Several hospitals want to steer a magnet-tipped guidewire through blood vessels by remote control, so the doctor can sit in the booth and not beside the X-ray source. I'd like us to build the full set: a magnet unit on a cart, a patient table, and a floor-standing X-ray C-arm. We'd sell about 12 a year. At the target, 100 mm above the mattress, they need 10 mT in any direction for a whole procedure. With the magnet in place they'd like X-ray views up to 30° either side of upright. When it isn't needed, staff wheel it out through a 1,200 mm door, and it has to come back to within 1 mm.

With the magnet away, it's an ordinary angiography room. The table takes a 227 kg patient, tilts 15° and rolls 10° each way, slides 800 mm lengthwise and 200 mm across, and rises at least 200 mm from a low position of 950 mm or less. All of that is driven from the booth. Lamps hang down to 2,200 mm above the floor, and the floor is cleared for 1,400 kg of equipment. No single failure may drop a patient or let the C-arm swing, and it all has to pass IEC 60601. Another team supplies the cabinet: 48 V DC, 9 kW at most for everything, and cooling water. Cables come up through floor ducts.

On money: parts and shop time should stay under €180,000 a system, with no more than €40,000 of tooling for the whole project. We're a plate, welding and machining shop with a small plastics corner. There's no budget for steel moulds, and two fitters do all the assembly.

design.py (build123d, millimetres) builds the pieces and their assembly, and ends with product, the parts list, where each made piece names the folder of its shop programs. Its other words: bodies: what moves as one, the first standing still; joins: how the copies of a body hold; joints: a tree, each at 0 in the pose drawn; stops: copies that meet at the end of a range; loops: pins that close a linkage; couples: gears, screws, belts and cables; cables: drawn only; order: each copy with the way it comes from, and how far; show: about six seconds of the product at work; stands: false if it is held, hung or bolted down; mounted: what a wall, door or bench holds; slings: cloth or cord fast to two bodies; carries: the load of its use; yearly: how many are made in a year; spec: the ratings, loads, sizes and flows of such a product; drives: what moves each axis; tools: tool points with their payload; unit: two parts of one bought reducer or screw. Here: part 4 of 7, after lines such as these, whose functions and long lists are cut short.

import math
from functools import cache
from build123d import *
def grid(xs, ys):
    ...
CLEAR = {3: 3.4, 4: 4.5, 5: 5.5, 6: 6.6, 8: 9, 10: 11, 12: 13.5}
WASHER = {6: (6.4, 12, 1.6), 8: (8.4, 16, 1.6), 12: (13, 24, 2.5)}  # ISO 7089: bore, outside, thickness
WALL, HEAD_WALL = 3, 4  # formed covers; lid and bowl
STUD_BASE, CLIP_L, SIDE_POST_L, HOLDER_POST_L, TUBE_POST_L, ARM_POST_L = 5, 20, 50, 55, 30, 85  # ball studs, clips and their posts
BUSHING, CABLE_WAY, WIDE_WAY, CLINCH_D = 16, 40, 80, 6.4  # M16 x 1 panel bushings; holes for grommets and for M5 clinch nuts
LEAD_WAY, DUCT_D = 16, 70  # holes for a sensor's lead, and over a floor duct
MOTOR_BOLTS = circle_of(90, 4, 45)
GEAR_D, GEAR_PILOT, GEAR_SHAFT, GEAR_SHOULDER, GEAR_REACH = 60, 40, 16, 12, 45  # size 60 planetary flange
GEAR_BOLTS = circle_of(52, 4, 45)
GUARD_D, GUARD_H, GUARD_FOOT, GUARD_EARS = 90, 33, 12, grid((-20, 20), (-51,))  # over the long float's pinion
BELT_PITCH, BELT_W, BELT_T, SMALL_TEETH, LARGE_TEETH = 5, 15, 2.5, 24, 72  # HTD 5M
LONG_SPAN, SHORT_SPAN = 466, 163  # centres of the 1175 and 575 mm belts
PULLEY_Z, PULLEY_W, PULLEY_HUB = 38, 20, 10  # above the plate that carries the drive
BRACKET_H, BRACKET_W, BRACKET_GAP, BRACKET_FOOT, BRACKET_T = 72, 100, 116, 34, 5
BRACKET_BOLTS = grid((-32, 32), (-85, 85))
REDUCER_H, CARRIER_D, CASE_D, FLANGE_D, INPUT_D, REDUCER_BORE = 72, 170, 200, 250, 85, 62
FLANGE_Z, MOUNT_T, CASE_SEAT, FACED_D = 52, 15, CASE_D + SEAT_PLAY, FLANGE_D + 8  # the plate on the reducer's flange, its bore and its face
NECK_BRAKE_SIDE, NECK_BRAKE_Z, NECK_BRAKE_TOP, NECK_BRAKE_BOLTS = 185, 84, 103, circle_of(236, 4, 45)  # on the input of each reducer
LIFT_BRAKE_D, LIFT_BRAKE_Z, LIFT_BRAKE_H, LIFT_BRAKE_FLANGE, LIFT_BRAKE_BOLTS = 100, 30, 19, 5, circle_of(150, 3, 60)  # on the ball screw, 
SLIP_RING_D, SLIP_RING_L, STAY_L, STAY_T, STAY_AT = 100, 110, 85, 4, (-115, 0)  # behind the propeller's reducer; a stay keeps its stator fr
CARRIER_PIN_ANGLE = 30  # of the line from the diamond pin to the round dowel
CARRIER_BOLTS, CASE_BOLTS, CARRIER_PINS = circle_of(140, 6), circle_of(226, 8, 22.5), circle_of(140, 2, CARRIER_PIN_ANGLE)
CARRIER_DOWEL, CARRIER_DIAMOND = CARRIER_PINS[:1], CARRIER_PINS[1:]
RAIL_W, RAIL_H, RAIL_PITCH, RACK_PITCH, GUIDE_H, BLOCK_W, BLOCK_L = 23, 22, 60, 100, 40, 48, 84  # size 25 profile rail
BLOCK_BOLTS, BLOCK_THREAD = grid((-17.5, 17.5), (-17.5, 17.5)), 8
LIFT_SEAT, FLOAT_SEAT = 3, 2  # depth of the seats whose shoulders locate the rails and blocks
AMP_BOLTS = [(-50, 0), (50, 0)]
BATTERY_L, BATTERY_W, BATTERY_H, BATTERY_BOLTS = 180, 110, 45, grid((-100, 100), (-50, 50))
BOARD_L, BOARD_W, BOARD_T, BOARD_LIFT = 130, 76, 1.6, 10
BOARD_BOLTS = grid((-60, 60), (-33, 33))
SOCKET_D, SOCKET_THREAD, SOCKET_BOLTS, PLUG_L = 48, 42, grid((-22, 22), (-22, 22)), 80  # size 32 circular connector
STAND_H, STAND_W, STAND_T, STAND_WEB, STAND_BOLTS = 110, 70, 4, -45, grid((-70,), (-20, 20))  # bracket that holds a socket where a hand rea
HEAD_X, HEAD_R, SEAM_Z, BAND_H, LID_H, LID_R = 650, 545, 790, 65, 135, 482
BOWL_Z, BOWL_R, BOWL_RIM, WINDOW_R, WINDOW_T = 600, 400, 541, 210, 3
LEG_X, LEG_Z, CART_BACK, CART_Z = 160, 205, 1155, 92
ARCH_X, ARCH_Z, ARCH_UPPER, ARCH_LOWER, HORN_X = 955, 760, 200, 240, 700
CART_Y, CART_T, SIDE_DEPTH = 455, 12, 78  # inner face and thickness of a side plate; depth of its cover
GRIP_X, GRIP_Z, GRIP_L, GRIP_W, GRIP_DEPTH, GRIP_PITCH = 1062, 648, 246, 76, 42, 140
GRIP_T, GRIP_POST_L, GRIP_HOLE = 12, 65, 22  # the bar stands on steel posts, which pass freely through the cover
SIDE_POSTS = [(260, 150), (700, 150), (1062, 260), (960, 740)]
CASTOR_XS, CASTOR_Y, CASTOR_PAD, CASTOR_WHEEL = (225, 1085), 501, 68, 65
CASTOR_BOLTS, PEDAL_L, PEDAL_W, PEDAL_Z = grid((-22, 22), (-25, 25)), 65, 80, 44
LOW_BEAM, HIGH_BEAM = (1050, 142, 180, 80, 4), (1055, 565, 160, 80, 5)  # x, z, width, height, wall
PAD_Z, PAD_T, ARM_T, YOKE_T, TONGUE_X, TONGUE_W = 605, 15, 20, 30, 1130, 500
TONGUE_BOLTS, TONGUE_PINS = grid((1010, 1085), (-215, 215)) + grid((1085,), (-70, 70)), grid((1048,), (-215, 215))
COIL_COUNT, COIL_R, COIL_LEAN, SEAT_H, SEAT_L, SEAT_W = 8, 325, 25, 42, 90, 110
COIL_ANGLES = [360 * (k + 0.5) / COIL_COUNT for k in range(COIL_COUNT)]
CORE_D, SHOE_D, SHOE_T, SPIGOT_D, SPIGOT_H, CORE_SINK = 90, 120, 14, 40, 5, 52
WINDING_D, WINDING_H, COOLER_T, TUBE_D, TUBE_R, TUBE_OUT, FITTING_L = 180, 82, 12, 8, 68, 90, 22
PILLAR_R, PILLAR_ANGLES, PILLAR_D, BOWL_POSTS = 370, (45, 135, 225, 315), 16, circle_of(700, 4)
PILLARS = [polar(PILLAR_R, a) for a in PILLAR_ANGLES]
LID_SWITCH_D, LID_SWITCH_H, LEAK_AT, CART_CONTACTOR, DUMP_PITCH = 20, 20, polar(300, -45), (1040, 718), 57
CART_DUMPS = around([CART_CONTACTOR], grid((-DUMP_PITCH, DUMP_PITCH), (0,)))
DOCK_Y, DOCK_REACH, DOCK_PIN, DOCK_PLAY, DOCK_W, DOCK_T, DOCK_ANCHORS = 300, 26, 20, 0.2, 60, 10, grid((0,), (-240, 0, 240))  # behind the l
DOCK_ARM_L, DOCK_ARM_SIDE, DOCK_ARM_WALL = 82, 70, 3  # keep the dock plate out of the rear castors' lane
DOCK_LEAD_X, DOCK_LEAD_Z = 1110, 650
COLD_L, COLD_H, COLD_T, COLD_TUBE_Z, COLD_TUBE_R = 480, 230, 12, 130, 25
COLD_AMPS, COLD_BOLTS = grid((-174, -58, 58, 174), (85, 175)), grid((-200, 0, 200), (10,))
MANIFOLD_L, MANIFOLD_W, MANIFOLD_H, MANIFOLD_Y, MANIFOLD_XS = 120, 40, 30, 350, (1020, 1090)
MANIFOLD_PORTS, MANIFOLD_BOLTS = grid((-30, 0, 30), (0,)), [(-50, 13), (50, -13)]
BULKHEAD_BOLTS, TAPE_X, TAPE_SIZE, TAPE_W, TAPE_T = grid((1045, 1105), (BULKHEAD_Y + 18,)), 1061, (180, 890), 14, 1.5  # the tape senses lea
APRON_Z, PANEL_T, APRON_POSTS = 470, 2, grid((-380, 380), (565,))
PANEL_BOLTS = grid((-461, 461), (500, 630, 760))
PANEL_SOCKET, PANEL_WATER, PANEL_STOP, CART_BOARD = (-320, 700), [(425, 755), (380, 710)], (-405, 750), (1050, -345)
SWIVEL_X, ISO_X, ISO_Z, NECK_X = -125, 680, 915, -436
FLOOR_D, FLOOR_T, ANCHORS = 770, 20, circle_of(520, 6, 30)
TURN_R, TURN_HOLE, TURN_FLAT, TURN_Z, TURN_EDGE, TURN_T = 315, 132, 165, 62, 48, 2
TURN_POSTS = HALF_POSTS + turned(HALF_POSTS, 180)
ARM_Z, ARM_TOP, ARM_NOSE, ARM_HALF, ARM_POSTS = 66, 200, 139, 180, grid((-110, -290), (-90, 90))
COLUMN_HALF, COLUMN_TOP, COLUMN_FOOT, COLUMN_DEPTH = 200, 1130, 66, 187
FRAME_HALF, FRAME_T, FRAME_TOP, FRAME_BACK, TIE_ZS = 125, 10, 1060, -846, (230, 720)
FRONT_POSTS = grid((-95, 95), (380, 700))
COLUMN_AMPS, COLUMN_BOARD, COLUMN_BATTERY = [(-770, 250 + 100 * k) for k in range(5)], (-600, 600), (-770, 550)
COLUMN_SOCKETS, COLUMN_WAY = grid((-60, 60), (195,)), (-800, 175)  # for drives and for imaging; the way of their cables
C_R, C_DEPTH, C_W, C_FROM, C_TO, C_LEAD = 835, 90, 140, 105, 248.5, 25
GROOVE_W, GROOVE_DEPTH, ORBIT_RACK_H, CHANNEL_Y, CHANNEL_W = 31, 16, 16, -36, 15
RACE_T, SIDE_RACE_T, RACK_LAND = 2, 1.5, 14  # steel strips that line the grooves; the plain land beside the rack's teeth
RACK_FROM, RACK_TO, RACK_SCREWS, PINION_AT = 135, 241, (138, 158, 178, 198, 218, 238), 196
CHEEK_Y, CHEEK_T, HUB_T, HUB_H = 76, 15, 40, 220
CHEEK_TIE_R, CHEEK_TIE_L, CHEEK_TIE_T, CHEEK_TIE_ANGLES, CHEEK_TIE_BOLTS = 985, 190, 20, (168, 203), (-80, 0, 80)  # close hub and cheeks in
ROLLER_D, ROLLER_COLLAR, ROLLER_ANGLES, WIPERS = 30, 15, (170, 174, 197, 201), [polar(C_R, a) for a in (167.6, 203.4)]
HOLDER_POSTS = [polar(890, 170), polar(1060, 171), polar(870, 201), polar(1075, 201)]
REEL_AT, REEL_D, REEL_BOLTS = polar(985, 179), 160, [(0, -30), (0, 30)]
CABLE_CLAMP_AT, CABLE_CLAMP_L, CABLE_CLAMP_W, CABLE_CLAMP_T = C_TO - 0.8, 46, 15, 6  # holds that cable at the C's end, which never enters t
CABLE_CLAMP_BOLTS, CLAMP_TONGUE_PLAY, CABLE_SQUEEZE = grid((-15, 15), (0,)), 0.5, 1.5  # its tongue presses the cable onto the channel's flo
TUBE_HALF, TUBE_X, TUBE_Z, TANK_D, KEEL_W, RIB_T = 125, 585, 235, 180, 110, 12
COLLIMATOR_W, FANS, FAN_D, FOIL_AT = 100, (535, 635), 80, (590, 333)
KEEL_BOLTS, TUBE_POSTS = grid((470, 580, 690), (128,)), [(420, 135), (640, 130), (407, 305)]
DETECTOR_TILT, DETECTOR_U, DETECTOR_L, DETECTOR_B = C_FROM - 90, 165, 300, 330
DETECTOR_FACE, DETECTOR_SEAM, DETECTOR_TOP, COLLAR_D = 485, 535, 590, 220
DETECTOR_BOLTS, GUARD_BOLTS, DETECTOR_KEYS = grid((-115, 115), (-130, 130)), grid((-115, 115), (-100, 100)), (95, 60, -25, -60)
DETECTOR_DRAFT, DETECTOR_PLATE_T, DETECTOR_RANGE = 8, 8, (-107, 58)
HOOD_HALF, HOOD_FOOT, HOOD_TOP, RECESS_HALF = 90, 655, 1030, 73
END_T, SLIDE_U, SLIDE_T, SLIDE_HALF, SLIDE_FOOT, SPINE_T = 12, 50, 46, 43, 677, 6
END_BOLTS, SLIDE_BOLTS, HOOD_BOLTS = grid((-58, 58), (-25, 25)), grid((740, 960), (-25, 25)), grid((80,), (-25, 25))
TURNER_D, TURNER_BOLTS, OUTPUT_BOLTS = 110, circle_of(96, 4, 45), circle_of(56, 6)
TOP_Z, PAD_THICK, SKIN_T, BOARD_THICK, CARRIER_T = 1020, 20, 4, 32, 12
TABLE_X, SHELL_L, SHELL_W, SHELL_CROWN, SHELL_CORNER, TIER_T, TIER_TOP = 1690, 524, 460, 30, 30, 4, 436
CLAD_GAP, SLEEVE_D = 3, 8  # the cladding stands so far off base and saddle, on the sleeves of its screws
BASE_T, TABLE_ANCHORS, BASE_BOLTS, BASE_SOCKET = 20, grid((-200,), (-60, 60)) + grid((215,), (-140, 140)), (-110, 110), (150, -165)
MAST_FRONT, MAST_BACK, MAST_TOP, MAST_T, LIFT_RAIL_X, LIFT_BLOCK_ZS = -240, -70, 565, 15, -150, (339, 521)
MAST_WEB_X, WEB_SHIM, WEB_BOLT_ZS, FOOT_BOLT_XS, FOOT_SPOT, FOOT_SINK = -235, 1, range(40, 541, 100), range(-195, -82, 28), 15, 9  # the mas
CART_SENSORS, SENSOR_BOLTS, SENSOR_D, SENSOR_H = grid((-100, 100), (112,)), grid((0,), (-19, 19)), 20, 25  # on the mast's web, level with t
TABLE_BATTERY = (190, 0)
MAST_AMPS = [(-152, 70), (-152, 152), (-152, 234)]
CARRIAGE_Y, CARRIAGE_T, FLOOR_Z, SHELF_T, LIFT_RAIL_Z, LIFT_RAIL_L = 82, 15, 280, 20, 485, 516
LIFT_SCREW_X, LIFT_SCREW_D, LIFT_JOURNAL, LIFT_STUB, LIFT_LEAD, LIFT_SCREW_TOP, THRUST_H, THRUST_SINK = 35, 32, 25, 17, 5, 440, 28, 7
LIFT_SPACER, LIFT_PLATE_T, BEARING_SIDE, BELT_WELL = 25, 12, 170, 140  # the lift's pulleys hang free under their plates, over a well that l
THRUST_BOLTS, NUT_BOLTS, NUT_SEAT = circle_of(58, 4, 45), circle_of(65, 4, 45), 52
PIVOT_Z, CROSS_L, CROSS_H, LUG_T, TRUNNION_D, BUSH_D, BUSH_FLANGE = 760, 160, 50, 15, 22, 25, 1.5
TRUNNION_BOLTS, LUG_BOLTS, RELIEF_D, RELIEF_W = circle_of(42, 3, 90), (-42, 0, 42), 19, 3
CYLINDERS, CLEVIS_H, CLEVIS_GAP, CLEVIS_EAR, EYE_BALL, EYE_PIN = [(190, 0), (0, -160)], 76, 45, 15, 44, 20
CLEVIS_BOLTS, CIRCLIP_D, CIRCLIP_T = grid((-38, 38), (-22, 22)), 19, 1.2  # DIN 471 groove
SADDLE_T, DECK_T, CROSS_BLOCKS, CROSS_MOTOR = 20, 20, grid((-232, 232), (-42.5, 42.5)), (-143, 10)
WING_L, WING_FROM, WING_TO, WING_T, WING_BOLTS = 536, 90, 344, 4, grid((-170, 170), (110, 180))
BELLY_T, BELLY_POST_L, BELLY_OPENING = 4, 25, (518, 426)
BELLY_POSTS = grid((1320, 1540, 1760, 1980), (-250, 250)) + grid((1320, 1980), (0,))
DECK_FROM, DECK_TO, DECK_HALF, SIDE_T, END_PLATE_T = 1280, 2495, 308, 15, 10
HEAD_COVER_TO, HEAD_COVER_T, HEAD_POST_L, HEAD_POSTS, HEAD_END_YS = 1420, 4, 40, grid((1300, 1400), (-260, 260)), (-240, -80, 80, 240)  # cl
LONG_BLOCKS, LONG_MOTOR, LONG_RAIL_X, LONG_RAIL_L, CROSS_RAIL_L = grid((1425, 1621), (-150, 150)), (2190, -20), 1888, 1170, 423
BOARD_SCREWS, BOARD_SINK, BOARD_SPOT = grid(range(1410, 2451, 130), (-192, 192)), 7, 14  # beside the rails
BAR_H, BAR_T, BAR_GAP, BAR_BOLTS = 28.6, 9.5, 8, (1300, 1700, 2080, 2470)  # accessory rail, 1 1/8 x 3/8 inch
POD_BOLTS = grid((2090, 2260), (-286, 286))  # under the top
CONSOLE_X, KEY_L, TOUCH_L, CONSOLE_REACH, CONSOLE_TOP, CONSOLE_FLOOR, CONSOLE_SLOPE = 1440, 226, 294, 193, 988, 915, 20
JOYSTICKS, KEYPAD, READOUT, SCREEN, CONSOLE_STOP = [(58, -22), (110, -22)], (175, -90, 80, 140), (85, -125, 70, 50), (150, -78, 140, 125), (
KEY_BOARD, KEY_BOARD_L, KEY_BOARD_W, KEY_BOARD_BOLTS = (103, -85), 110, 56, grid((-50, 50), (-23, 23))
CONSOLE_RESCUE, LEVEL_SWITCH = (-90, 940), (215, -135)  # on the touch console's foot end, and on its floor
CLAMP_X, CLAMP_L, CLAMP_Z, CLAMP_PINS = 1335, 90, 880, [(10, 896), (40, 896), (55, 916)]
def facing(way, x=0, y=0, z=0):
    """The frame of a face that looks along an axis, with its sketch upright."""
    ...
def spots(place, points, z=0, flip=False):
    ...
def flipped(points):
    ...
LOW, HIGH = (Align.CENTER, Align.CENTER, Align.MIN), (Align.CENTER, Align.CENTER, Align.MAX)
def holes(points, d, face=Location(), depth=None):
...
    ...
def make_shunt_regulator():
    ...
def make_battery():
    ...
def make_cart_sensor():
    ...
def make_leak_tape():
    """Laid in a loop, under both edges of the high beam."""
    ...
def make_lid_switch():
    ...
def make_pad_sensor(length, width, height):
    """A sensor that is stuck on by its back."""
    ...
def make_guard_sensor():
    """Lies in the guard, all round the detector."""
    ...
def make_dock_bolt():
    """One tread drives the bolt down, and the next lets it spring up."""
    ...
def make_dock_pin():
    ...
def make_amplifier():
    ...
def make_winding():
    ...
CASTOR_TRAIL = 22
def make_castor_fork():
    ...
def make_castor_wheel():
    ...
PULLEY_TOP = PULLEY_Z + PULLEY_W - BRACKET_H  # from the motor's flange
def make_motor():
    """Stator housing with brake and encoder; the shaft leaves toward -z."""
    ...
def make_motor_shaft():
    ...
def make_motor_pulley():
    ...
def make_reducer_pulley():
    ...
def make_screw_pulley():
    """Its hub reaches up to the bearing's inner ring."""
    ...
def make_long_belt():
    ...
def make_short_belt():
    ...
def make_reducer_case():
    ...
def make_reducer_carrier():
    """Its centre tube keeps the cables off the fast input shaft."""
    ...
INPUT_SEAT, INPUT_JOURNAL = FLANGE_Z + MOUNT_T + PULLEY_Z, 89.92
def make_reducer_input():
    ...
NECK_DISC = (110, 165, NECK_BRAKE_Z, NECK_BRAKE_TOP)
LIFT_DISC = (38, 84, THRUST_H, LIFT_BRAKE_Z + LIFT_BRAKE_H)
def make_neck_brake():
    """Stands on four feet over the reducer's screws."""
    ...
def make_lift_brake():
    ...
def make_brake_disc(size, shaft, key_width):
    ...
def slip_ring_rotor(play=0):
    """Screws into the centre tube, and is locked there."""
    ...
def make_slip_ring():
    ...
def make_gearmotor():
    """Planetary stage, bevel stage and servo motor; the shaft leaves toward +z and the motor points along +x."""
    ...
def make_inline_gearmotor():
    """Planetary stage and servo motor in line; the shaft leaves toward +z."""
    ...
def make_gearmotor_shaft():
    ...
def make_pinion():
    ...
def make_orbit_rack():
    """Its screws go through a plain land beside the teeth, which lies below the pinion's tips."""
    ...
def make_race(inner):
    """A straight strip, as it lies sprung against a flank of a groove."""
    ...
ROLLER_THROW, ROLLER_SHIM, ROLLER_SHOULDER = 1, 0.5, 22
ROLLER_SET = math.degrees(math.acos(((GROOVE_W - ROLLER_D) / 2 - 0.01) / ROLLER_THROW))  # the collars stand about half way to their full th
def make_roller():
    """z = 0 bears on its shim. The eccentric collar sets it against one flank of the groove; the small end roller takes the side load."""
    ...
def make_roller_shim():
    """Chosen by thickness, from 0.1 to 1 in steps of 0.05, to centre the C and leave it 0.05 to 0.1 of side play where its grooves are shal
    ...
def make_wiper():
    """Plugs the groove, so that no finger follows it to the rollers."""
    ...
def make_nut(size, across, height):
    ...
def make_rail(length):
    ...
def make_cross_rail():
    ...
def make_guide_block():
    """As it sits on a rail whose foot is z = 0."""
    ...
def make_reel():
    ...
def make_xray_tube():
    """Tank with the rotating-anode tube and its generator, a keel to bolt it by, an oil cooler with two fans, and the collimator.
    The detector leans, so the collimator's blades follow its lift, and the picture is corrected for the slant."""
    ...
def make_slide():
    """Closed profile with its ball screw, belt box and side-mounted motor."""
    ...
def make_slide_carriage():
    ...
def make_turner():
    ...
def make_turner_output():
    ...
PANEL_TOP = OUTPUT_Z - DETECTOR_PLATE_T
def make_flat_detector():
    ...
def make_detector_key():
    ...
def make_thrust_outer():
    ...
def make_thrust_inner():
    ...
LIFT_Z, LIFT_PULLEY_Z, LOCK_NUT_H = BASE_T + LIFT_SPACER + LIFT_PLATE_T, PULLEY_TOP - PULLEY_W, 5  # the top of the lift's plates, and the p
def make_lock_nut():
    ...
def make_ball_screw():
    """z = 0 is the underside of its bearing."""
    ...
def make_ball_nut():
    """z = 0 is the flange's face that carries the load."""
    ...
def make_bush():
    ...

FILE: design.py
CYLINDER_Z = SHELF_Z + CLEVIS_H
CYLINDER_L = PIVOT_Z - CYLINDER_Z
CYLINDER_PLUG = (88, 0, 255)


def eye(z):
    with Locations(facing("-y", z=z)):
        Cylinder(32, 20)
        Sphere(EYE_BALL / 2 + 0.04, mode=Mode.SUBTRACT)


def make_cylinder():
    """Tube with the ball screw, and the braked servo motor beside it. A key on the motor's hexagon lifts the brake and winds it by hand."""
    with BuildPart() as case:
        block(-14, 14, -10, 10, 24, 50)
        eye(0)
        with BuildSketch(Plane.XY.offset(50)):
            RectangleRounded(76, 76, 12)
        extrude(amount=220)
        block(0, 128, -38, 38, 50, 105)
        disc(76, 105, CYLINDER_PLUG[2], CYLINDER_PLUG[:2])
        with BuildSketch(facing("-y", CYLINDER_PLUG[0], -36, CYLINDER_PLUG[2] - 25)) as override:
            RegularPolygon(6.5, 6, major_radius=False)
        extrude(override.sketch, 14)
        disc(36.08, 58, 270, mode=Mode.SUBTRACT)
    return case.part


def make_cylinder_rod():
    with BuildPart() as rod:
        disc(36, 130, CYLINDER_L - 44)
        block(-14, 14, -10, 10, CYLINDER_L - 44, CYLINDER_L - 24)
        eye(CYLINDER_L)
    return rod.part


def make_eye_ball():
    with BuildPart() as ball:
        Sphere(EYE_BALL / 2)
        Cylinder(13, CLEVIS_GAP - 0.3)
        holes([(0, 0)], EYE_PIN)
    return ball.part


PIN_GRIP = CLEVIS_GAP + 2 * CLEVIS_EAR + 0.2


def make_clevis_pin():
    """Bears in both ears; z = 0 is the underside of its head."""
    r, groove, end = EYE_PIN / 2 - 0.02, -PIN_GRIP - CIRCLIP_T - 0.1, -PIN_GRIP - 6
    return revolved((0, end), (r - 1, end), (r, end + 2), (r, groove), (CIRCLIP_D / 2, groove), (CIRCLIP_D / 2, -PIN_GRIP), (r, -PIN_GRIP), (r, 0), (15, 0), (15, 4), (14, 5), (0, 5))


def make_circlip():
    with BuildPart() as clip:
        extrude(sector(CIRCLIP_D / 2, CIRCLIP_D / 2 + 2.6, 10, 350), CIRCLIP_T)
    return clip.part


def make_spacer(length, bore=6.6, outside=14):
    return revolved((bore / 2, 0), (outside / 2, 0), (outside / 2, length), (bore / 2, length))


def make_plinth_sleeve():
    """z = 0 bears on the base."""
    grip = CLAD_GAP + TIER_T
    return revolved((2.65, 0), (SLEEVE_D / 2, 0), (SLEEVE_D / 2, grip), (7, grip), (7, grip + 1), (2.65, grip + 1))


def make_web_shim():
    """Peeled until it fills the gap that the guides leave between web and far side."""
    with BuildPart() as shim:
        block(MAST_WEB_X, MAST_WEB_X + MAST_T, BASE_T + 2, MAST_TOP, 0, WEB_SHIM)
        holes(WEB_BOLTS, CLEAR[8])
    return shim.part


def make_keypad():
    _, _, width, height = KEYPAD
    with BuildPart() as pad:
        Box(width, height, 1.2, align=LOW)
        for at in grid((-24, 0, 24), (-48, -24, 0, 24, 48)):
            disc(14, 1.2, 3.2, at)
    return pad.part


def make_display(size):
    with BuildPart() as display:
        Box(*size[2:], 2, align=LOW)
    return display.part


def make_clamp_knob():
    reach = 44 - BAR_GAP - BAR_T
    return revolved((0, -reach), (4, -reach), (4, 3), (8, 3), (8, 9), (15, 12, 2), (15, 22, 3), (0, 22))


# ======== Where the copies stand
def both_sides(y, points, x=0, z=0):
    """Places on the near and then the far flank, each looking outward."""
    return spots(facing("-y", x, -y, z), points) + spots(facing("+y", x, y, z), flipped(points))


def on_each(places, points, z=0, flip=False):
    return [spot for place in places for spot in spots(place, points, z, flip)]


def lifted(places, z, flip=False):
    return on_each(places, [(0, 0)], z, flip)


ORIGIN, HEAD, TABLE = Location(), Pos(HEAD_X, 0, 0), Pos(TABLE_X, 0, 0)
CART_OUT = CART_Y + CART_T
CASTORS = spots(ORIGIN, grid(CASTOR_XS, (-CASTOR_Y, CASTOR_Y)))
SEATS = [HEAD * Rot(0, 0, a) * Pos(COIL_R, 0, SEAT_Z) for a in COIL_ANGLES]
COILS = [seat * SEAT_FACE for seat in SEATS]
COLD = facing("+x", TONGUE_X, 0, ARM_PLATE_Z)
BACK = facing("+x", CART_BACK)
BARBS = on_each(MANIFOLDS, MANIFOLD_PORTS, MANIFOLD_H)
COIL_DRIVES = spots(COLD, COLD_AMPS, flip=True)
LID_SWITCHES = [HEAD * Rot(0, 0, a) * Pos(PILLAR_R, 0, SEAT_Z + PILLAR_L) for a in PILLAR_ANGLES]
LEAK_SENSORS = [HEAD * Pos(*LEAK_AT, BOWL_Z + HEAD_WALL), Pos(sum(MANIFOLD_XS) / 2, MANIFOLD_Y, PAD_Z) * Rot(0, 0, 90)]  # in the bowl, and between the manifolds
DOCK_ARMS = spots(facing("+x", LOW_BEAM[0] + LOW_BEAM[2] / 2), grid((-DOCK_Y, DOCK_Y), (LOW_BEAM[1],)))
DOCK_PADS = lifted(DOCK_ARMS, DOCK_ARM_L)
DOCK_BOLTS = lifted(DOCK_PADS, CART_T)
DOCK = Pos(LOW_BEAM[0] + LOW_BEAM[2] / 2 + DOCK_ARM_L + CART_T + DOCK_REACH, 0, 0)

SWIVEL = Pos(SWIVEL_X, 0, FLOOR_T) * Rot(0, 0, 180)
NECK = Location(Plane((NECK_X, 0, ISO_Z), x_dir=(0, 0, -1), z_dir=(-1, 0, 0)))
REDUCERS = [SWIVEL, NECK]
LIFT = TABLE * Pos(LIFT_SCREW_X, 0, LIFT_Z) * Rot(0, 0, 90)
LIFT_SPACERS = spots(TABLE, LIFT_FEET, BASE_T)
BELTS = lifted(REDUCERS, FLANGE_Z + MOUNT_T)  # on the plate that carries each of the C-arm's belt drives
BRACKETS = on_each(BELTS, [(LONG_SPAN, 0)])
MOTORS = [*lifted(BRACKETS, BRACKET_H), LIFT * Pos(SHORT_SPAN, 0, 0)]
MOTOR_PULLEYS = lifted(MOTORS, PULLEY_TOP - PULLEY_W)
COLUMN_SEAM = FRONT_X + WALL - COLUMN_DEPTH
COLUMN_REAR = facing("-x", COLUMN_SEAM - COLUMN_DEPTH)
ISO, ISO_FAR = facing("-y", ISO_X, 0, ISO_Z), facing("+y", ISO_X, 0, ISO_Z)
SLIDE = ISO * Rot(0, 0, DETECTOR_TILT)
DETECTOR = SLIDE * facing("+y", DETECTOR_U)
END_PLATE = SLIDE * facing("+x", C_LEAD, C_R)
KEYS = [DETECTOR * Pos(x, DETECTOR_B / 2 + 2, DETECTOR_SEAM) * Rot(DETECTOR_DRAFT, 0, 0) * facing("+y", z=25) for x in DETECTOR_KEYS]
GEARMOTORS = [ISO * Rot(0, 0, PINION_AT) * Pos(PINION_R, 0, MOUNT_DROP - CHEEK_Y),
              TABLE * Pos(*CROSS_MOTOR, SADDLE_Z), Pos(*LONG_MOTOR, DECK_Z) * Rot(0, 0, 90)]
PINION_GUARD = Pos(*LONG_MOTOR, DECK_TOP)
CHEEK_TIES = [ISO * Rot(0, 0, angle) * facing("-y", CHEEK_TIE_R, CHEEK_TIE_T / 2) for angle in CHEEK_TIE_ANGLES]
REEL = ISO * Pos(*REEL_AT, -CHEEK_Y)
CABLE_CLAMP = ISO * CABLE_CLAMP_SEAT
ROLLER_SEATS = [ISO * Rot(0, 0, a) * Pos(C_R, 0, way * CHEEK_Y) * Rot(90 + 90 * way, 0, 180 * (0 < k < 3) + ROLLER_SET) for way in (1, -1) for k, a in enumerate(ROLLER_ANGLES)]
TRACK_FLOOR = C_W / 2 - TRACK_DEPTH

SIDE_RACES = [ISO * Pos(0, 0, z) for z in (TRACK_FLOOR, -TRACK_FLOOR - SIDE_RACE_T)]
RACES = [ISO * Pos(0, 0, z) for z in (C_W / 2 - GROOVE_DEPTH, -C_W / 2)]
FOILS = lifted(both_sides(TUBE_HALF - WALL, [FOIL_AT]), 0, True)

LIFT_RAILS = [at * Rot(0, 0, 90) for at in both_sides(LIFT_RAIL_Y, [(LIFT_RAIL_X, LIFT_RAIL_Z)], TABLE_X)]
CROSS_RAIL_Z, LONG_RAIL_Z = DECK_Z + FLOAT_SEAT, DECK_TOP - FLOAT_SEAT
CROSS_RAILS = [Pos(x, 0, CROSS_RAIL_Z) * Rot(0, 0, 90) * Rot(180, 0, 0) for x in CROSS_RAIL_XS]
LONG_RAILS = spots(ORIGIN, grid((LONG_RAIL_X,), LONG_RAIL_YS), LONG_RAIL_Z)
LIFT_GUIDES = [at * Rot(0, 0, 90) for at in both_sides(LIFT_RAIL_Y, grid((LIFT_RAIL_X,), LIFT_BLOCK_ZS), TABLE_X)]
CROSS_GUIDES = [at * Rot(0, 0, 90) for at in spots(TABLE, CROSS_BLOCKS, CROSS_RAIL_Z, True)]
LONG_GUIDES = spots(ORIGIN, LONG_BLOCKS, LONG_RAIL_Z)
BUFFERS = spots(facing("-y", TABLE_X, -LIFT_RAIL_Y), LIFT_BUFFERS) + spots(ORIGIN, CROSS_BUFFERS, CROSS_RAIL_Z, True) + spots(ORIGIN, LONG_BUFFERS, LONG_RAIL_Z)
RACKS = [Pos(*CROSS_RACK, DECK_Z) * Rot(0, 0, 90) * Rot(180, 0, 0), Pos(*LONG_RACK, CARRIER_Z) * Rot(180, 0, 0)]
GIMBAL = [TABLE * Pos(0, 0, PIVOT_Z) * facing(way) for way in ("-y", "+y", "+x", "-x")]
CYLINDER_FEET = [TABLE * Pos(*at, CYLINDER_Z) * Rot(0, 0, turn) for at, turn in zip(CYLINDERS, (180, 0))]
CLEVISES = spots(TABLE, CYLINDERS, SHELF_Z) + [at * Rot(0, 180, 0) for at in spots(TABLE, CYLINDERS, SADDLE_Z)]
EYES = [at * facing("-y", z=CLEVIS_H) for at in CLEVISES]
WINGS = [TABLE * Pos(0, 0, SADDLE_Z + SADDLE_T) * Rot(0, 0, turn) for turn in (180, 0)]
MAST_WEB = facing("+x", TABLE_X + MAST_WEB_X, -WEB_SHIM / 2)
CART_EYES = spots(MAST_WEB, CART_SENSORS, flip=True)
PLINTH_SLEEVES = [at for way, x in (("+x", SHELL_L / 2), ("-x", -SHELL_L / 2)) for at in spots(TABLE * facing(way, x), grid(BASE_BOLTS, (BASE_T / 2,)))]
KEY_CONSOLE, TOUCH_CONSOLE, CLAMP = (Pos(x, -SIDE_Y, 0) for x in (CONSOLE_X, CONSOLE_X + KEY_L + 1, CLAMP_X))

COLUMN_DRIVES = spots(facing("-y", y=-FRAME_HALF - FRAME_T), COLUMN_AMPS)
TABLE_DRIVES = [at for k, at in enumerate(both_sides(MAST_Y + MAST_T, MAST_AMPS, TABLE_X)) if k]
BOARDS = [Pos(*CART_BOARD, PAD_Z), spots(facing("-y", y=-FRAME_HALF - FRAME_T), [COLUMN_BOARD])[0], both_sides(MAST_Y + MAST_T, MAST_AMPS[:1], TABLE_X)[0]]
KEY_BOARD_AT = KEY_CONSOLE * Pos(*KEY_BOARD, CONSOLE_FLOOR + CONSOLE_PLATE_T)
STANDS = [*[at * Rot(0, 0, -90) for at in spots(facing("+x", FRAME_BACK), COLUMN_SOCKETS)], TABLE * Pos(*BASE_SOCKET, BASE_T)]
SOCKETS = [*spots(BACK, [PANEL_SOCKET], flip=True), *lifted(STANDS[:2], STAND_H - STAND_T, True), *lifted(STANDS[2:], STAND_H)]  # cart, C-arm's drives, imaging, table
CART_SWITCHGEAR = [at * Rot(0, 0, 90) for at in spots(facing("+y", y=-CART_Y), flipped([CART_CONTACTOR, *CART_DUMPS]))]
CONTACTORS, DUMPS = [CART_SWITCHGEAR[0], both_sides(FRAME_HALF + FRAME_T, COLUMN_AMPS[:1])[1]], CART_SWITCHGEAR[1:]
BATTERIES = [at * Rot(0, 0, 90) for at in (both_sides(FRAME_HALF + FRAME_T, [COLUMN_BATTERY])[1], TABLE * Pos(*TABLE_BATTERY, BASE_T))]
COUPLINGS = spots(BACK, PANEL_WATER, PANEL_T)
STOPS = [BACK * Pos(*PANEL_STOP, PANEL_T), TOUCH_CONSOLE * CONSOLE_FACE * Pos(*CONSOLE_STOP), COLUMN_REAR * Pos(*COLUMN_STOP)]
RESCUES = [TOUCH_CONSOLE * facing("+x", TOUCH_L, *CONSOLE_RESCUE), COLUMN_REAR * Pos(*COLUMN_RESCUE)]
LEVEL = TOUCH_CONSOLE * Pos(*LEVEL_SWITCH, CONSOLE_FLOOR + CONSOLE_PLATE_T)
STICKS = spots(KEY_CONSOLE * CONSOLE_FACE, JOYSTICKS)
TUBE_ENDS = [  # each copper tube, and an end of it
    *[(f"Cooler tube-{k}", at * facing("+x", TUBE_OUT, way * TUBE_R, WINDING_H + COOLER_T - TUBE_D / 2)) for k, at in enumerate(COILS, 1) for way in (-1, 1)],
    *[("Cold plate tube-1", COLD * facing("+x", COLD_OUT, COLD_TUBE_Z + way * COLD_TUBE_R, COLD_T - TUBE_D / 2)) for way in (-1, 1)]]
SPOUTS = [  # each barb that a hose is crimped onto, and its end
    *[(f"Hose barb-{k}", at) for k, at in enumerate(lifted(BARBS, 22), 1)],
    *[(f"Water coupling-{k}", at) for k, at in enumerate(lifted(COUPLINGS, -30, True), 1)]]
GROMMETS, DECK_GROMMETS = both_sides(MAST_Y + MAST_T, [MAST_WAY], TABLE_X), spots(ORIGIN, [DECK_WAY, POD_WAY, RISER_WAY], DECK_TOP) + spots(TABLE, [SADDLE_WAY], SADDLE_Z + SADDLE_T)
BEAM_GROMMETS = spots(ORIGIN, grid((DOCK_LEAD_X,), (-DOCK_Y, DOCK_Y)), LOW_BEAM[1] - LOW_BEAM[3] / 2, True)
SIDE_GROMMETS = spots(facing("-y", y=-CART_OUT), grid((DOCK_LEAD_X,), (LOW_BEAM[1], DOCK_LEAD_Z)))
WEB = facing("+x", TABLE_X + LIFT_RAIL_X - 22)
CONSOLE_WALL = 4
CONSOLE_INSERTS = [at * facing("-z", length / 2, JAW_Y, CONSOLE_FLOOR) for at, length in ((KEY_CONSOLE, KEY_L), (TOUCH_CONSOLE, TOUCH_L))]

POSTS = {  # thread, length and places of the steel posts that carry the covers' clips
    "Side post": (6, SIDE_POST_L, both_sides(CART_OUT, SIDE_POSTS)),
    "Arm post": (6, ARM_POST_L, spots(Pos(SWIVEL_X, 0, 0), ARM_POSTS, COLUMN_Z)),
    "Holder post": (6, HOLDER_POST_L, both_sides(CHEEK_Y + CHEEK_T, HOLDER_POSTS, ISO_X, ISO_Z)),
    "Tube post": (6, TUBE_POST_L, both_sides(KEEL_W / 2 + RIB_T, TUBE_POSTS))}
CLIP_SEATS = {**{name: lifted(places, length) for name, (_, length, places) in POSTS.items()}, "Lid switch": lifted(LID_SWITCHES, LID_SWITCH_H)}
CLIPS = [at for places in CLIP_SEATS.values() for at in places]
STANDOFFS = {  # thread, length and places
    **POSTS,
    "Brake standoff": (6, LIFT_BRAKE_Z, spots(LIFT, LIFT_BRAKE_BOLTS)),
    "Slip ring stay": (6, STAY_L, spots(NECK, [STAY_AT], FLANGE_Z + MOUNT_T)),
    "Grip standoff": (10, GRIP_POST_L, both_sides(CART_OUT, GRIP_BOLTS)),
    "Belly standoff": (5, BELLY_POST_L, spots(ORIGIN, BELLY_POSTS, DECK_Z, True)),
    "Head standoff": (5, HEAD_POST_L, spots(ORIGIN, HEAD_POSTS, DECK_TOP)),
    "Bowl standoff": (5, ARM_PLATE_Z - BOWL_Z - HEAD_WALL, spots(HEAD, BOWL_POSTS[1:], ARM_PLATE_Z, True)),
    "Apron standoff": (5, HIGH_BEAM[0] - HIGH_BEAM[2] // 2 - ARCH_X - PANEL_T, spots(facing("-x", HIGH_BEAM[0] - HIGH_BEAM[2] / 2), APRON_POSTS)),
    "Turntable standoff": (5, TURN_Z - TURN_T - FLOOR_T, spots(SWIVEL, flipped(TURN_POSTS))),
    "Board standoff": (3, BOARD_LIFT, on_each(BOARDS, BOARD_BOLTS) + spots(KEY_BOARD_AT, KEY_BOARD_BOLTS))}

HEAD_WASHERS, BOARD_WASHERS = spots(ORIGIN, TONGUE_BOLTS, YOKE_Z), spots(ORIGIN, BOARD_SCREWS, BOARD_Z + BOARD_THICK - BOARD_SINK)


def on_standoffs(name, through):
    _, length, places = STANDOFFS[name]
    return lifted(places, length + through)


SCREWS = {  # size and places
    "Castor screw": ("ISO4762 M6x16", on_each(CASTORS, CASTOR_BOLTS, CART_Z - 4, True)),
    "Dock bolt screw": ("ISO4762 M6x14", on_each(DOCK_BOLTS, CASTOR_BOLTS, 4)),
    "Seat screw": ("ISO4762 M10x65", spots(HEAD, YOKE_BOLTS, ARM_PLATE_Z, True)),
    "Pillar screw": ("ISO4762 M6x60", spots(HEAD, PILLARS, ARM_PLATE_Z, True)),
    "Head screw": ("ISO4762 M12x35", lifted(HEAD_WASHERS, WASHER[12][2])),
    "Core screw": ("ISO4762 M12x160", lifted(COILS, STACK_H + SHOE_T - CORE_SINK)),
    "Cold plate screw": ("ISO4762 M6x25", spots(COLD, COLD_BOLTS, COLD_T)),
    "Manifold screw": ("ISO4762 M5x35", on_each(MANIFOLDS, MANIFOLD_BOLTS, MANIFOLD_H)),
    "Drive screw": ("ISO4762 M4x12", on_each(COIL_DRIVES + COLUMN_DRIVES + TABLE_DRIVES + CONTACTORS + DUMPS, AMP_BOLTS, 4)),
    "Battery screw": ("ISO4762 M4x12", on_each(BATTERIES, BATTERY_BOLTS, 4)),
    "Sensor screw": ("ISO4762 M4x12", on_each(CART_EYES, SENSOR_BOLTS, 4)),
    "Bulkhead screw": ("ISO4762 M5x10", spots(ORIGIN, BULKHEAD_BOLTS, PAD_Z + PANEL_T)),
    "Board screw": ("ISO4762 M3x8", on_standoffs("Board standoff", BOARD_T)),
    "Socket screw": ("ISO4762 M4x10", on_each(SOCKETS[1:], SOCKET_BOLTS, 4)),
    "Stand screw": ("ISO4762 M6x12", on_each(STANDS, STAND_BOLTS, STAND_T)),
    "Inlet screw": ("ISO7380 M4x10", spots(SOCKETS[0], SOCKET_BOLTS, -PANEL_T, True)),
    "Grip screw": ("ISO10642 M10x30", on_standoffs("Grip standoff", GRIP_T)),
    "Bowl screw": ("ISO7380 M5x12", on_standoffs("Bowl standoff", HEAD_WALL)),
    "Apron screw": ("ISO7380 M5x10", on_standoffs("Apron standoff", PANEL_T)),
    "Panel screw": ("ISO7380 M5x10", spots(BACK, PANEL_BOLTS, PANEL_T)),
    "Turntable screw": ("ISO7380 M5x10", on_standoffs("Turntable standoff", TURN_T)),
    "Carrier screw": ("ISO4762 M10x90", on_each(REDUCERS, CARRIER_BOLTS, REDUCER_H)),
    "Case screw": ("ISO4762 M10x30", on_each(REDUCERS, CASE_BOLTS, FLANGE_Z + MOUNT_T)),
    "Pulley set screw": ("ISO4026 M6x10", [at * facing("-x", -INPUT_D / 2 - 14, 0, INPUT_SEAT + PULLEY_W + PULLEY_HUB / 2) for at in REDUCERS]),
    "Neck brake screw": ("ISO4762 M6x45", on_each(REDUCERS, NECK_BRAKE_BOLTS, NECK_BRAKE_TOP)),
    "Lift brake screw": ("ISO4762 M6x16", on_standoffs("Brake standoff", LIFT_BRAKE_FLANGE)),
    "Stay screw": ("ISO4762 M6x16", on_standoffs("Slip ring stay", STAY_T)),
    "Motor screw": ("ISO4762 M5x16", on_each(MOTORS, MOTOR_BOLTS, 10)),
    "Pulley screw": ("ISO4762 M6x16", lifted(MOTOR_PULLEYS, 0, True)),
    "Bracket screw": ("ISO4762 M6x16", on_each(BRACKETS, BRACKET_BOLTS, BRACKET_T)),
    "Column cover screw": ("ISO7380 M5x12", spots(facing("+x", FRONT_X + WALL), FRONT_POSTS) + spots(COLUMN_REAR, BACK_POSTS)),
    "Cheek screw": ("ISO4762 M10x35", both_sides(CHEEK_Y + CHEEK_T, CHEEK_BOLTS, ISO_X, ISO_Z)),
    "Tie screw": ("ISO4762 M8x35", both_sides(CHEEK_Y + CHEEK_T, CHEEK_TIE_HOLES, ISO_X, ISO_Z)),
    "Mount screw": ("ISO4762 M8x30", spots(ISO, CHEEK_MOUNT, -CHEEK_Y - CHEEK_T, True)),
    "Reel screw": ("ISO4762 M6x25", spots(REEL, REEL_BOLTS, -CHEEK_T, True)),
    "Cable clamp screw": ("ISO7380 M5x16", spots(CABLE_CLAMP, CABLE_CLAMP_BOLTS, CABLE_CLAMP_T)),
    "Gearmotor screw": ("ISO4762 M5x25", spots(GEARMOTORS[0], GEAR_BOLTS, CHEEK_T)),
    "Saddle motor screw": ("ISO4762 M5x30", spots(GEARMOTORS[1], GEAR_BOLTS, SADDLE_T)),
    "Deck motor screw": ("ISO4762 M5x30", spots(GEARMOTORS[2], GEAR_BOLTS, DECK_T)),
    "Pinion guard screw": ("ISO4762 M4x20", spots(PINION_GUARD, GUARD_EARS, GUARD_FOOT)),
    "Pinion screw": ("ISO4762 M5x16", lifted(GEARMOTORS, GEAR_REACH)),
    "Orbit rack screw": ("ISO4762 M5x16", [ISO * seat for seat in rack_seats(RACK_FLOOR + 6)]),
    "Tube screw": ("ISO4762 M8x25", both_sides(KEEL_W / 2 + RIB_T, KEEL_BOLTS)),
    "End plate screw": ("ISO4762 M6x20", spots(END_PLATE, END_BOLTS, flip=True)),
    "Slide screw": ("ISO4762 M5x12", spots(SLIDE * facing("+x", SPINE_U + SPINE_T), SLIDE_BOLTS)),
    "Turner screw": ("ISO4762 M5x16", spots(DETECTOR, TURNER_BOLTS, HOOD_FOOT + SPINE_T)),
    "Output screw": ("ISO10642 M5x16", spots(DETECTOR, OUTPUT_BOLTS, PANEL_TOP, True)),
    "Detector screw": ("ISO4762 M5x25", spots(DETECTOR, DETECTOR_BOLTS, PANEL_TOP - 18, True)),
    "Guard screw": ("ISO7380 M5x10", spots(DETECTOR, GUARD_BOLTS, DETECTOR_FACE, True)),
    "Hood screw": ("ISO7380 M5x12", spots(SLIDE * facing("+y", y=HOOD_TOP), flipped(HOOD_BOLTS))),
    "Foot screw": ("ISO4762 M8x30", spots(TABLE, FOOT_BOLTS, FOOT_SINK, True)),
    "Web screw": ("ISO4762 M8x30", both_sides(MAST_Y + MAST_T, WEB_BOLTS, TABLE_X)),
    "Lift plate screw": ("ISO4762 M8x55", lifted(LIFT_SPACERS, LIFT_Z - BASE_T + WASHER[8][2])),
    "Thrust screw": ("ISO4762 M6x30", spots(LIFT, THRUST_BOLTS, THRUST_H - THRUST_SINK)),
    "Nut screw": ("ISO4762 M8x30", spots(TABLE * Pos(LIFT_SCREW_X, 0), NUT_BOLTS, SHELF_Z + SHELF_T)),
    "Lift rail screw": ("ISO4762 M6x25", on_each(LIFT_RAILS, LIFT_RAIL_BOLTS, RAIL_H - 9)),
    "Long rail screw": ("ISO4762 M6x25", spots(ORIGIN, LONG_RAIL_BOLTS, LONG_RAIL_Z + RAIL_H - 9)),
    "Guide screw": ("ISO4762 M6x18", on_each(LIFT_GUIDES, BLOCK_BOLTS, GUIDE_H + MAST_T - LIFT_SEAT)),
    "Saddle guide screw": ("ISO10642 M6x25", on_each(CROSS_GUIDES, BLOCK_BOLTS, GUIDE_H + SADDLE_T - FLOAT_SEAT)),
    "Top guide screw": ("ISO10642 M6x16", on_each(LONG_GUIDES, BLOCK_BOLTS, GUIDE_H + CARRIER_T - FLOAT_SEAT)),
    "Clevis screw": ("ISO4762 M10x35", on_each(CLEVISES, CLEVIS_BOLTS, CLEVIS_FOOT)),
    "Trunnion screw": ("ISO4762 M5x20", on_each(GIMBAL, TRUNNION_BOLTS, CARRIAGE_OUT + 8)),
    "Lug screw": ("ISO4762 M8x35", spots(TABLE, SADDLE_LUG_BOLTS, SADDLE_Z + SADDLE_T)),
    "Plinth screw": ("ISO7380 M5x16", lifted(PLINTH_SLEEVES, CLAD_GAP + TIER_T + 1)),
    "Wing screw": ("ISO10642 M5x16", on_each(WINGS, WING_BOLTS, WING_T)),
    "Belly screw": ("ISO10642 M5x12", on_standoffs("Belly standoff", BELLY_T)),
    "Head cover screw": ("ISO10642 M5x12", on_standoffs("Head standoff", HEAD_COVER_T)),
    "Head end screw": ("ISO10642 M6x25", spots(facing("-x", DECK_FROM - END_PLATE_T), grid(HEAD_END_YS, (DECK_Z + DECK_T / 2,)))),

    "Deck screw": ("ISO4762 M6x30", spots(ORIGIN, DECK_BOLTS, DECK_TOP)),
    "Pod screw": ("ISO4762 M5x30", spots(ORIGIN, POD_BOLTS, DECK_TOP)),
    "Side rail screw": ("ISO10642 M6x30", both_sides(SIDE_Y + BAR_GAP + BAR_T, grid(BAR_BOLTS, (BAR_Z,)))),
    "Long rack screw": ("ISO10642 M6x25", spots(ORIGIN, LONG_RACK_BOLTS, CARRIER_Z + CARRIER_T)),
    "Table board screw": ("ISO4762 M6x40", lifted(BOARD_WASHERS, WASHER[6][2])),
    "Console plate screw": ("TAPPING 2.9x13", spots(KEY_CONSOLE, console_bosses(KEY_L), CONSOLE_FLOOR, True) + spots(TOUCH_CONSOLE, console_bosses(TOUCH_L), CONSOLE_FLOOR, True)),
    "Console set screw": ("ISO4026 M6x25", lifted(CONSOLE_INSERTS, CONSOLE_FLOOR - BAR_Z + BAR_H / 2 + 25))}
DOWELS = spots(ORIGIN, TONGUE_PINS, ARM_PLATE_Z - 12) + on_each(REDUCERS, CARRIER_DOWEL, -12) + both_sides(CHEEK_Y - 12, CHEEK_PINS, ISO_X, ISO_Z)
DIAMOND_PINS = [at * Rot(0, 0, CARRIER_PIN_ANGLE) for at in on_each(REDUCERS, CARRIER_DIAMOND)]


def copies(piece, places):
    return [place * piece for place in places]


def screws(name):
    return copies(make_screw(SCREWS[name][0]), SCREWS[name][1])


def standoffs(name):
    return copies(make_standoff(*STANDOFFS[name][:2]), STANDOFFS[name][2])


if __name__ == "__main__":
    assembly = Compound(children=[
        *copies(make_cart_side(), [facing("-y", y=-CART_Y), facing("-y", y=CART_OUT)]),  # Cart side
        Pos(LOW_BEAM[0], 0, LOW_BEAM[1]) * make_low_beam(),  # Low beam-1
        Pos(HIGH_BEAM[0], 0, HIGH_BEAM[1]) * make_high_beam(),  # High beam-1
        Pos(0, 0, PAD_Z) * make_beam_pad(),  # Beam pad-1
        *copies(make_dock_arm(), DOCK_ARMS),  # Dock arm
        *copies(make_castor_pad(), lifted(CASTORS, CART_Z) + DOCK_PADS),  # Castor pad
        *copies(make_dock_bolt(), DOCK_BOLTS),  # Dock bolt case
        *copies(make_dock_pin(), DOCK_BOLTS),  # Dock bolt
        DOCK * make_dock_plate(),  # Dock plate-1
        *copies(make_dock_anchor(), spots(DOCK, DOCK_ANCHORS, DOCK_T)),  # Dock anchor
        *copies(make_castor_fork(), CASTORS),  # Castor fork
        *copies(make_castor_wheel(), [at * facing("-y", CASTOR_TRAIL, 0, CASTOR_WHEEL / 2) for at in CASTORS]),  # Castor wheel
        HEAD * Pos(0, 0, ARM_PLATE_Z) * make_yoke_arm(),  # Yoke arm-1
        HEAD * Pos(0, 0, YOKE_Z) * make_yoke(),  # Yoke-1
        *copies(make_coil_seat(), SEATS),  # Coil seat
        *copies(make_core(), COILS),  # Core
        *copies(make_winding(), COILS + lifted(COILS, WINDING_H + COOLER_T)),  # Winding
        *copies(make_cooler(), lifted(COILS, WINDING_H)),  # Cooler
        *copies(make_cooler_tube(), lifted(COILS, WINDING_H + COOLER_T - TUBE_D / 2)),  # Cooler tube
        *copies(make_lid_pillar(), spots(HEAD, PILLARS, SEAT_Z)),  # Lid pillar
        *copies(make_lid_switch(), LID_SWITCHES),  # Lid switch
        *copies(make_pad_sensor(40, 20, 10), LEAK_SENSORS),  # Leak sensor
        Pos(TAPE_X, 0, APRON_Z + PANEL_T) * make_leak_tape(),  # Leak tape-1
        Pos(0, 0, PAD_Z) * make_bulkhead(),  # Bulkhead-1
        *copies(make_contactor(), CONTACTORS),  # Contactor
        *copies(make_shunt_regulator(), DUMPS),  # Shunt regulator
        *copies(make_battery(), BATTERIES),  # Standby battery
        COLD * Pos(0, COLD_TUBE_Z, 0) * make_cold_plate(),  # Cold plate-1
        COLD * Pos(0, COLD_TUBE_Z, COLD_T - TUBE_D / 2) * make_cold_tube(),  # Cold plate tube-1
        *copies(make_amplifier(), COIL_DRIVES),  # Coil drive
        *copies(make_manifold(), MANIFOLDS),  # Manifold
        *copies(make_sealing_plug(), [at * facing("-x", -MANIFOLD_L / 2, 0, 12) for at in MANIFOLDS]),  # Manifold plug
        *copies(make_hose_barb(), BARBS),  # Hose barb
        *copies(make_ferrule(), [at for _, at in SPOUTS]),  # Hose ferrule
        *copies(make_tube_fitting(), [at for _, at in TUBE_ENDS]),  # Tube fitting
        *copies(make_water_coupling(), COUPLINGS),  # Water coupling
        HEAD * Pos(0, 0, SEAM_Z) * make_lid(),  # Lid-1
        HEAD * Pos(0, 0, SEAM_Z + LID_H - WINDOW_T) * make_window(),  # Window-1
        facing("-z", HEAD_X, 0, SEAM_Z) * make_bowl(),  # Bowl-1
        facing("-y", y=-CART_OUT) * make_near_side_cover(),  # Near side cover-1
        facing("+y", y=CART_OUT) * make_far_side_cover(),  # Far side cover-1
        *copies(make_grip(), [at * Rot(0, 0, 90) for at in both_sides(CART_OUT + GRIP_POST_L, [(GRIP_X, GRIP_Z)])]),  # Grip
        facing("-x", ARCH_X) * make_apron(),  # Apron-1
        BACK * make_back_panel(),  # Back panel-1
        SWIVEL * Pos(0, 0, -FLOOR_T) * make_floor_plate(),  # Floor plate-1
        *copies(make_turntable_cover(), [facing("-z", SWIVEL_X, 0, TURN_Z - TURN_T) * Rot(0, 0, turn) for turn in (0, 180)]),  # Turntable cover
        *copies(make_reducer_carrier(), REDUCERS),  # Reducer carrier
        *copies(make_reducer_case(), REDUCERS),  # Reducer case
        *copies(make_reducer_input(), REDUCERS),  # Reducer input
        *copies(make_reducer_pulley(), lifted(REDUCERS, INPUT_SEAT)),  # Reducer pulley
        *copies(make_neck_brake(), REDUCERS),  # Neck brake stator
        *copies(make_brake_disc(NECK_DISC, INPUT_JOURNAL, 10), REDUCERS),  # Neck brake disc
        NECK * make_slip_ring(),  # Slip ring stator-1
        NECK * slip_ring_rotor(),  # Slip ring rotor-1
        *copies(make_motor_bracket(), BRACKETS),  # Motor bracket
        *copies(make_motor(), MOTORS),  # Motor stator
        *copies(make_motor_shaft(), MOTORS),  # Motor rotor
        *copies(make_motor_pulley(), MOTOR_PULLEYS),  # Motor pulley
        *copies(make_long_belt(), lifted(BELTS, PULLEY_Z + (PULLEY_W - BELT_W) / 2)),  # Long belt
        LIFT * Pos(0, 0, LIFT_PULLEY_Z + (PULLEY_W - BELT_W) / 2) * make_short_belt(),  # Short belt-1
        SWIVEL * Pos(0, 0, FLANGE_Z) * make_arm_plate(),  # Arm plate-1
        NECK * Pos(0, 0, FLANGE_Z) * make_front_plate(),  # Front plate-1
        *copies(make_column_side(), [facing("-y", y=-FRAME_HALF), facing("-y", y=FRAME_HALF + FRAME_T)]),  # Column side
        *copies(make_column_tie(), [facing("-x", FRAME_BACK, 0, z) for z in TIE_ZS]),  # Column tie
        *copies(make_amplifier(), COLUMN_DRIVES + TABLE_DRIVES),  # Servo drive
        Pos(SWIVEL_X, 0, ARM_Z) * make_arm_cover(),  # Arm cover-1
        facing("+x", COLUMN_SEAM) * make_near_column_front(),  # Near column front-1
        facing("+x", COLUMN_SEAM) * make_far_column_front(),  # Far column front-1
        facing("-x", COLUMN_SEAM) * make_column_back(),  # Column back-1
        NECK * Pos(0, 0, -HUB_T) * make_holder_hub(),  # Holder hub-1
        *copies(make_cheek(), lifted([ISO], CHEEK_Y) + lifted([ISO], -CHEEK_Y - CHEEK_T)),  # Cheek
        *copies(make_cheek_tie(), CHEEK_TIES),  # Cheek tie
        *copies(make_roller(), lifted(ROLLER_SEATS, ROLLER_SHIM)),  # Roller
        *copies(make_roller_shim(), ROLLER_SEATS),  # Roller shim
        *copies(make_nut(12, 19, 8), on_each(ROLLER_SEATS, [(ROLLER_THROW, 0)], -CHEEK_T, True)),  # Roller nut
        *copies(make_wiper(), spots(ISO, WIPERS, CHEEK_Y, True) + spots(ISO, WIPERS, -CHEEK_Y)),  # Wiper
        GEARMOTORS[0] * Pos(0, 0, -MOUNT_DROP) * make_gear_mount(),  # Gear mount-1
        *copies(make_gearmotor(), GEARMOTORS[::2]),  # Gearmotor case
        *copies(make_gearmotor_shaft(), GEARMOTORS[::2]),  # Gearmotor shaft
        GEARMOTORS[1] * make_inline_gearmotor(),  # Inline gearmotor case-1
        GEARMOTORS[1] * make_gearmotor_shaft(),  # Inline gearmotor shaft-1
        *copies(make_pinion(), GEARMOTORS),  # Pinion
        PINION_GUARD * make_pinion_guard(),  # Pinion guard-1
        REEL * make_reel(),  # Cable reel-1
        ISO * make_near_holder_cover(),  # Near holder cover-1
        ISO_FAR * make_far_holder_cover(),  # Far holder cover-1
        ISO * make_c(),  # C-1
        CABLE_CLAMP * make_cable_clamp(),  # Cable clamp-1
        *copies(make_side_race(), SIDE_RACES),  # Side race
        *copies(make_race(C_R - TRACK_W / 2), RACES),  # Inner race
        *copies(make_race(C_R + GROOVE_W / 2), RACES),  # Outer race
        ISO * make_orbit_rack(),  # Orbit rack-1
        END_PLATE * make_end_plate(),  # End plate-1
        *copies(make_tube_rib(), [facing("-y", y=-KEEL_W / 2), facing("-y", y=KEEL_W / 2 + RIB_T)]),  # Tube rib
        Pos(TUBE_X, 0, 0) * make_xray_tube(),  # X-ray source-1
        facing("-y") * make_near_tube_cover(),  # Near tube cover-1
        facing("+y") * make_far_tube_cover(),  # Far tube cover-1
        *copies(make_pad_sensor(220, 30, 1.5), FOILS),  # Cover sensor
        SLIDE * make_slide_carriage(),  # Slide carriage-1
        SLIDE * make_slide(),  # Slide profile-1
        SLIDE * make_detector_bracket(),  # Detector bracket-1
        SLIDE * make_hood(),  # Hood-1
        DETECTOR * make_turner(),  # Turner case-1
        DETECTOR * make_turner_output(),  # Turner output-1
        DETECTOR * Pos(0, 0, PANEL_TOP) * make_detector_plate(),  # Detector plate-1
        DETECTOR * make_flat_detector(),  # Flat detector-1
        DETECTOR * Pos(0, 0, DETECTOR_SEAM) * make_detector_cover(),  # Detector cover-1
        DETECTOR * facing("-z", z=DETECTOR_SEAM) * make_detector_guard(),  # Detector guard-1
        DETECTOR * Pos(0, 0, DETECTOR_FACE + WALL) * make_guard_sensor(),  # Guard sensor-1
        *copies(make_detector_key(), KEYS),  # Detector key
        TABLE * make_table_base(),  # Table base-1
        facing("-y", TABLE_X, -MAST_Y) * make_mast_side(),  # Mast side-1
        facing("+y", TABLE_X, MAST_Y) * make_far_mast_side(),  # Far mast side-1
        MAST_WEB * make_mast_web(),  # Mast web-1
        facing("-y", TABLE_X, MAST_Y + LIFT_SEAT) * make_web_shim(),  # Web shim-1
        *copies(make_cart_sensor(), CART_EYES),  # Cart sensor
        *copies(make_spacer(LIFT_SPACER, 8.4, 20), LIFT_SPACERS),  # Lift spacer
        LIFT * Pos(0, 0, -LIFT_PLATE_T) * make_bearing_plate(),  # Bearing plate-1
        MOTORS[2] * Pos(0, 0, -LIFT_PLATE_T) * make_motor_plate(),  # Motor plate-1
        LIFT * make_thrust_outer(),  # Thrust outer ring-1
        LIFT * make_thrust_inner(),  # Thrust inner ring-1
        LIFT * Pos(0, 0, LIFT_PULLEY_Z - LOCK_NUT_H) * make_lock_nut(),  # Lock nut-1
        LIFT * Pos(0, 0, LIFT_PULLEY_Z) * make_screw_pulley(),  # Screw pulley-1
        LIFT * make_lift_brake(),  # Lift brake stator-1
        LIFT * make_brake_disc(LIFT_DISC, LIFT_JOURNAL, 8),  # Lift brake disc-1
        LIFT * make_ball_screw(),  # Ball screw-1
        TABLE * Pos(LIFT_SCREW_X, 0, SHELF_Z) * make_ball_nut(),  # Ball nut-1
        TABLE * Pos(LIFT_SCREW_X, 0, SHELF_Z) * make_nut_plate(),  # Nut plate-1
        facing("-y", TABLE_X, -CARRIAGE_Y) * make_carriage_side(),  # Carriage side-1
        facing("+y", TABLE_X, CARRIAGE_Y) * make_far_carriage_side(),  # Far carriage side-1
        WEB * make_carriage_web(),  # Carriage web-1
        WEB * Pos(*WEB_WAY, CARRIAGE_T) * make_grommet(WIDE_WAY),  # Wide grommet-1
        *copies(make_grommet(CABLE_WAY), GROMMETS),  # Grommet
        *copies(make_grommet(CABLE_WAY, DECK_T), DECK_GROMMETS),  # Deck grommet
        *copies(make_rubber_grommet(LEAD_WAY, LOW_BEAM[4]), BEAM_GROMMETS),  # Beam grommet
        *copies(make_rubber_grommet(LEAD_WAY, CART_T), SIDE_GROMMETS),  # Side grommet
        *copies(make_rubber_grommet(CABLE_WAY, FRAME_T), both_sides(FRAME_HALF + FRAME_T, [COLUMN_WAY])),  # Column grommet
        TABLE * Pos(0, 0, FLOOR_Z) * make_carriage_floor(),  # Carriage floor-1
        *copies(make_rail(LIFT_RAIL_L), LIFT_RAILS),  # Lift rail
        *copies(make_cross_rail(), CROSS_RAILS),  # Cross rail
        *copies(make_rail(LONG_RAIL_L), LONG_RAILS),  # Long rail
        *copies(make_guide_block(), LIFT_GUIDES + LONG_GUIDES + CROSS_GUIDES),  # Guide block
        *copies(make_buffer(), BUFFERS),  # Buffer

        TABLE * Pos(0, 0, PIVOT_Z) * make_gimbal_cross(),  # Gimbal cross-1
        *copies(make_bush(), lifted(GIMBAL, CROSS_L / 2)),  # Bush
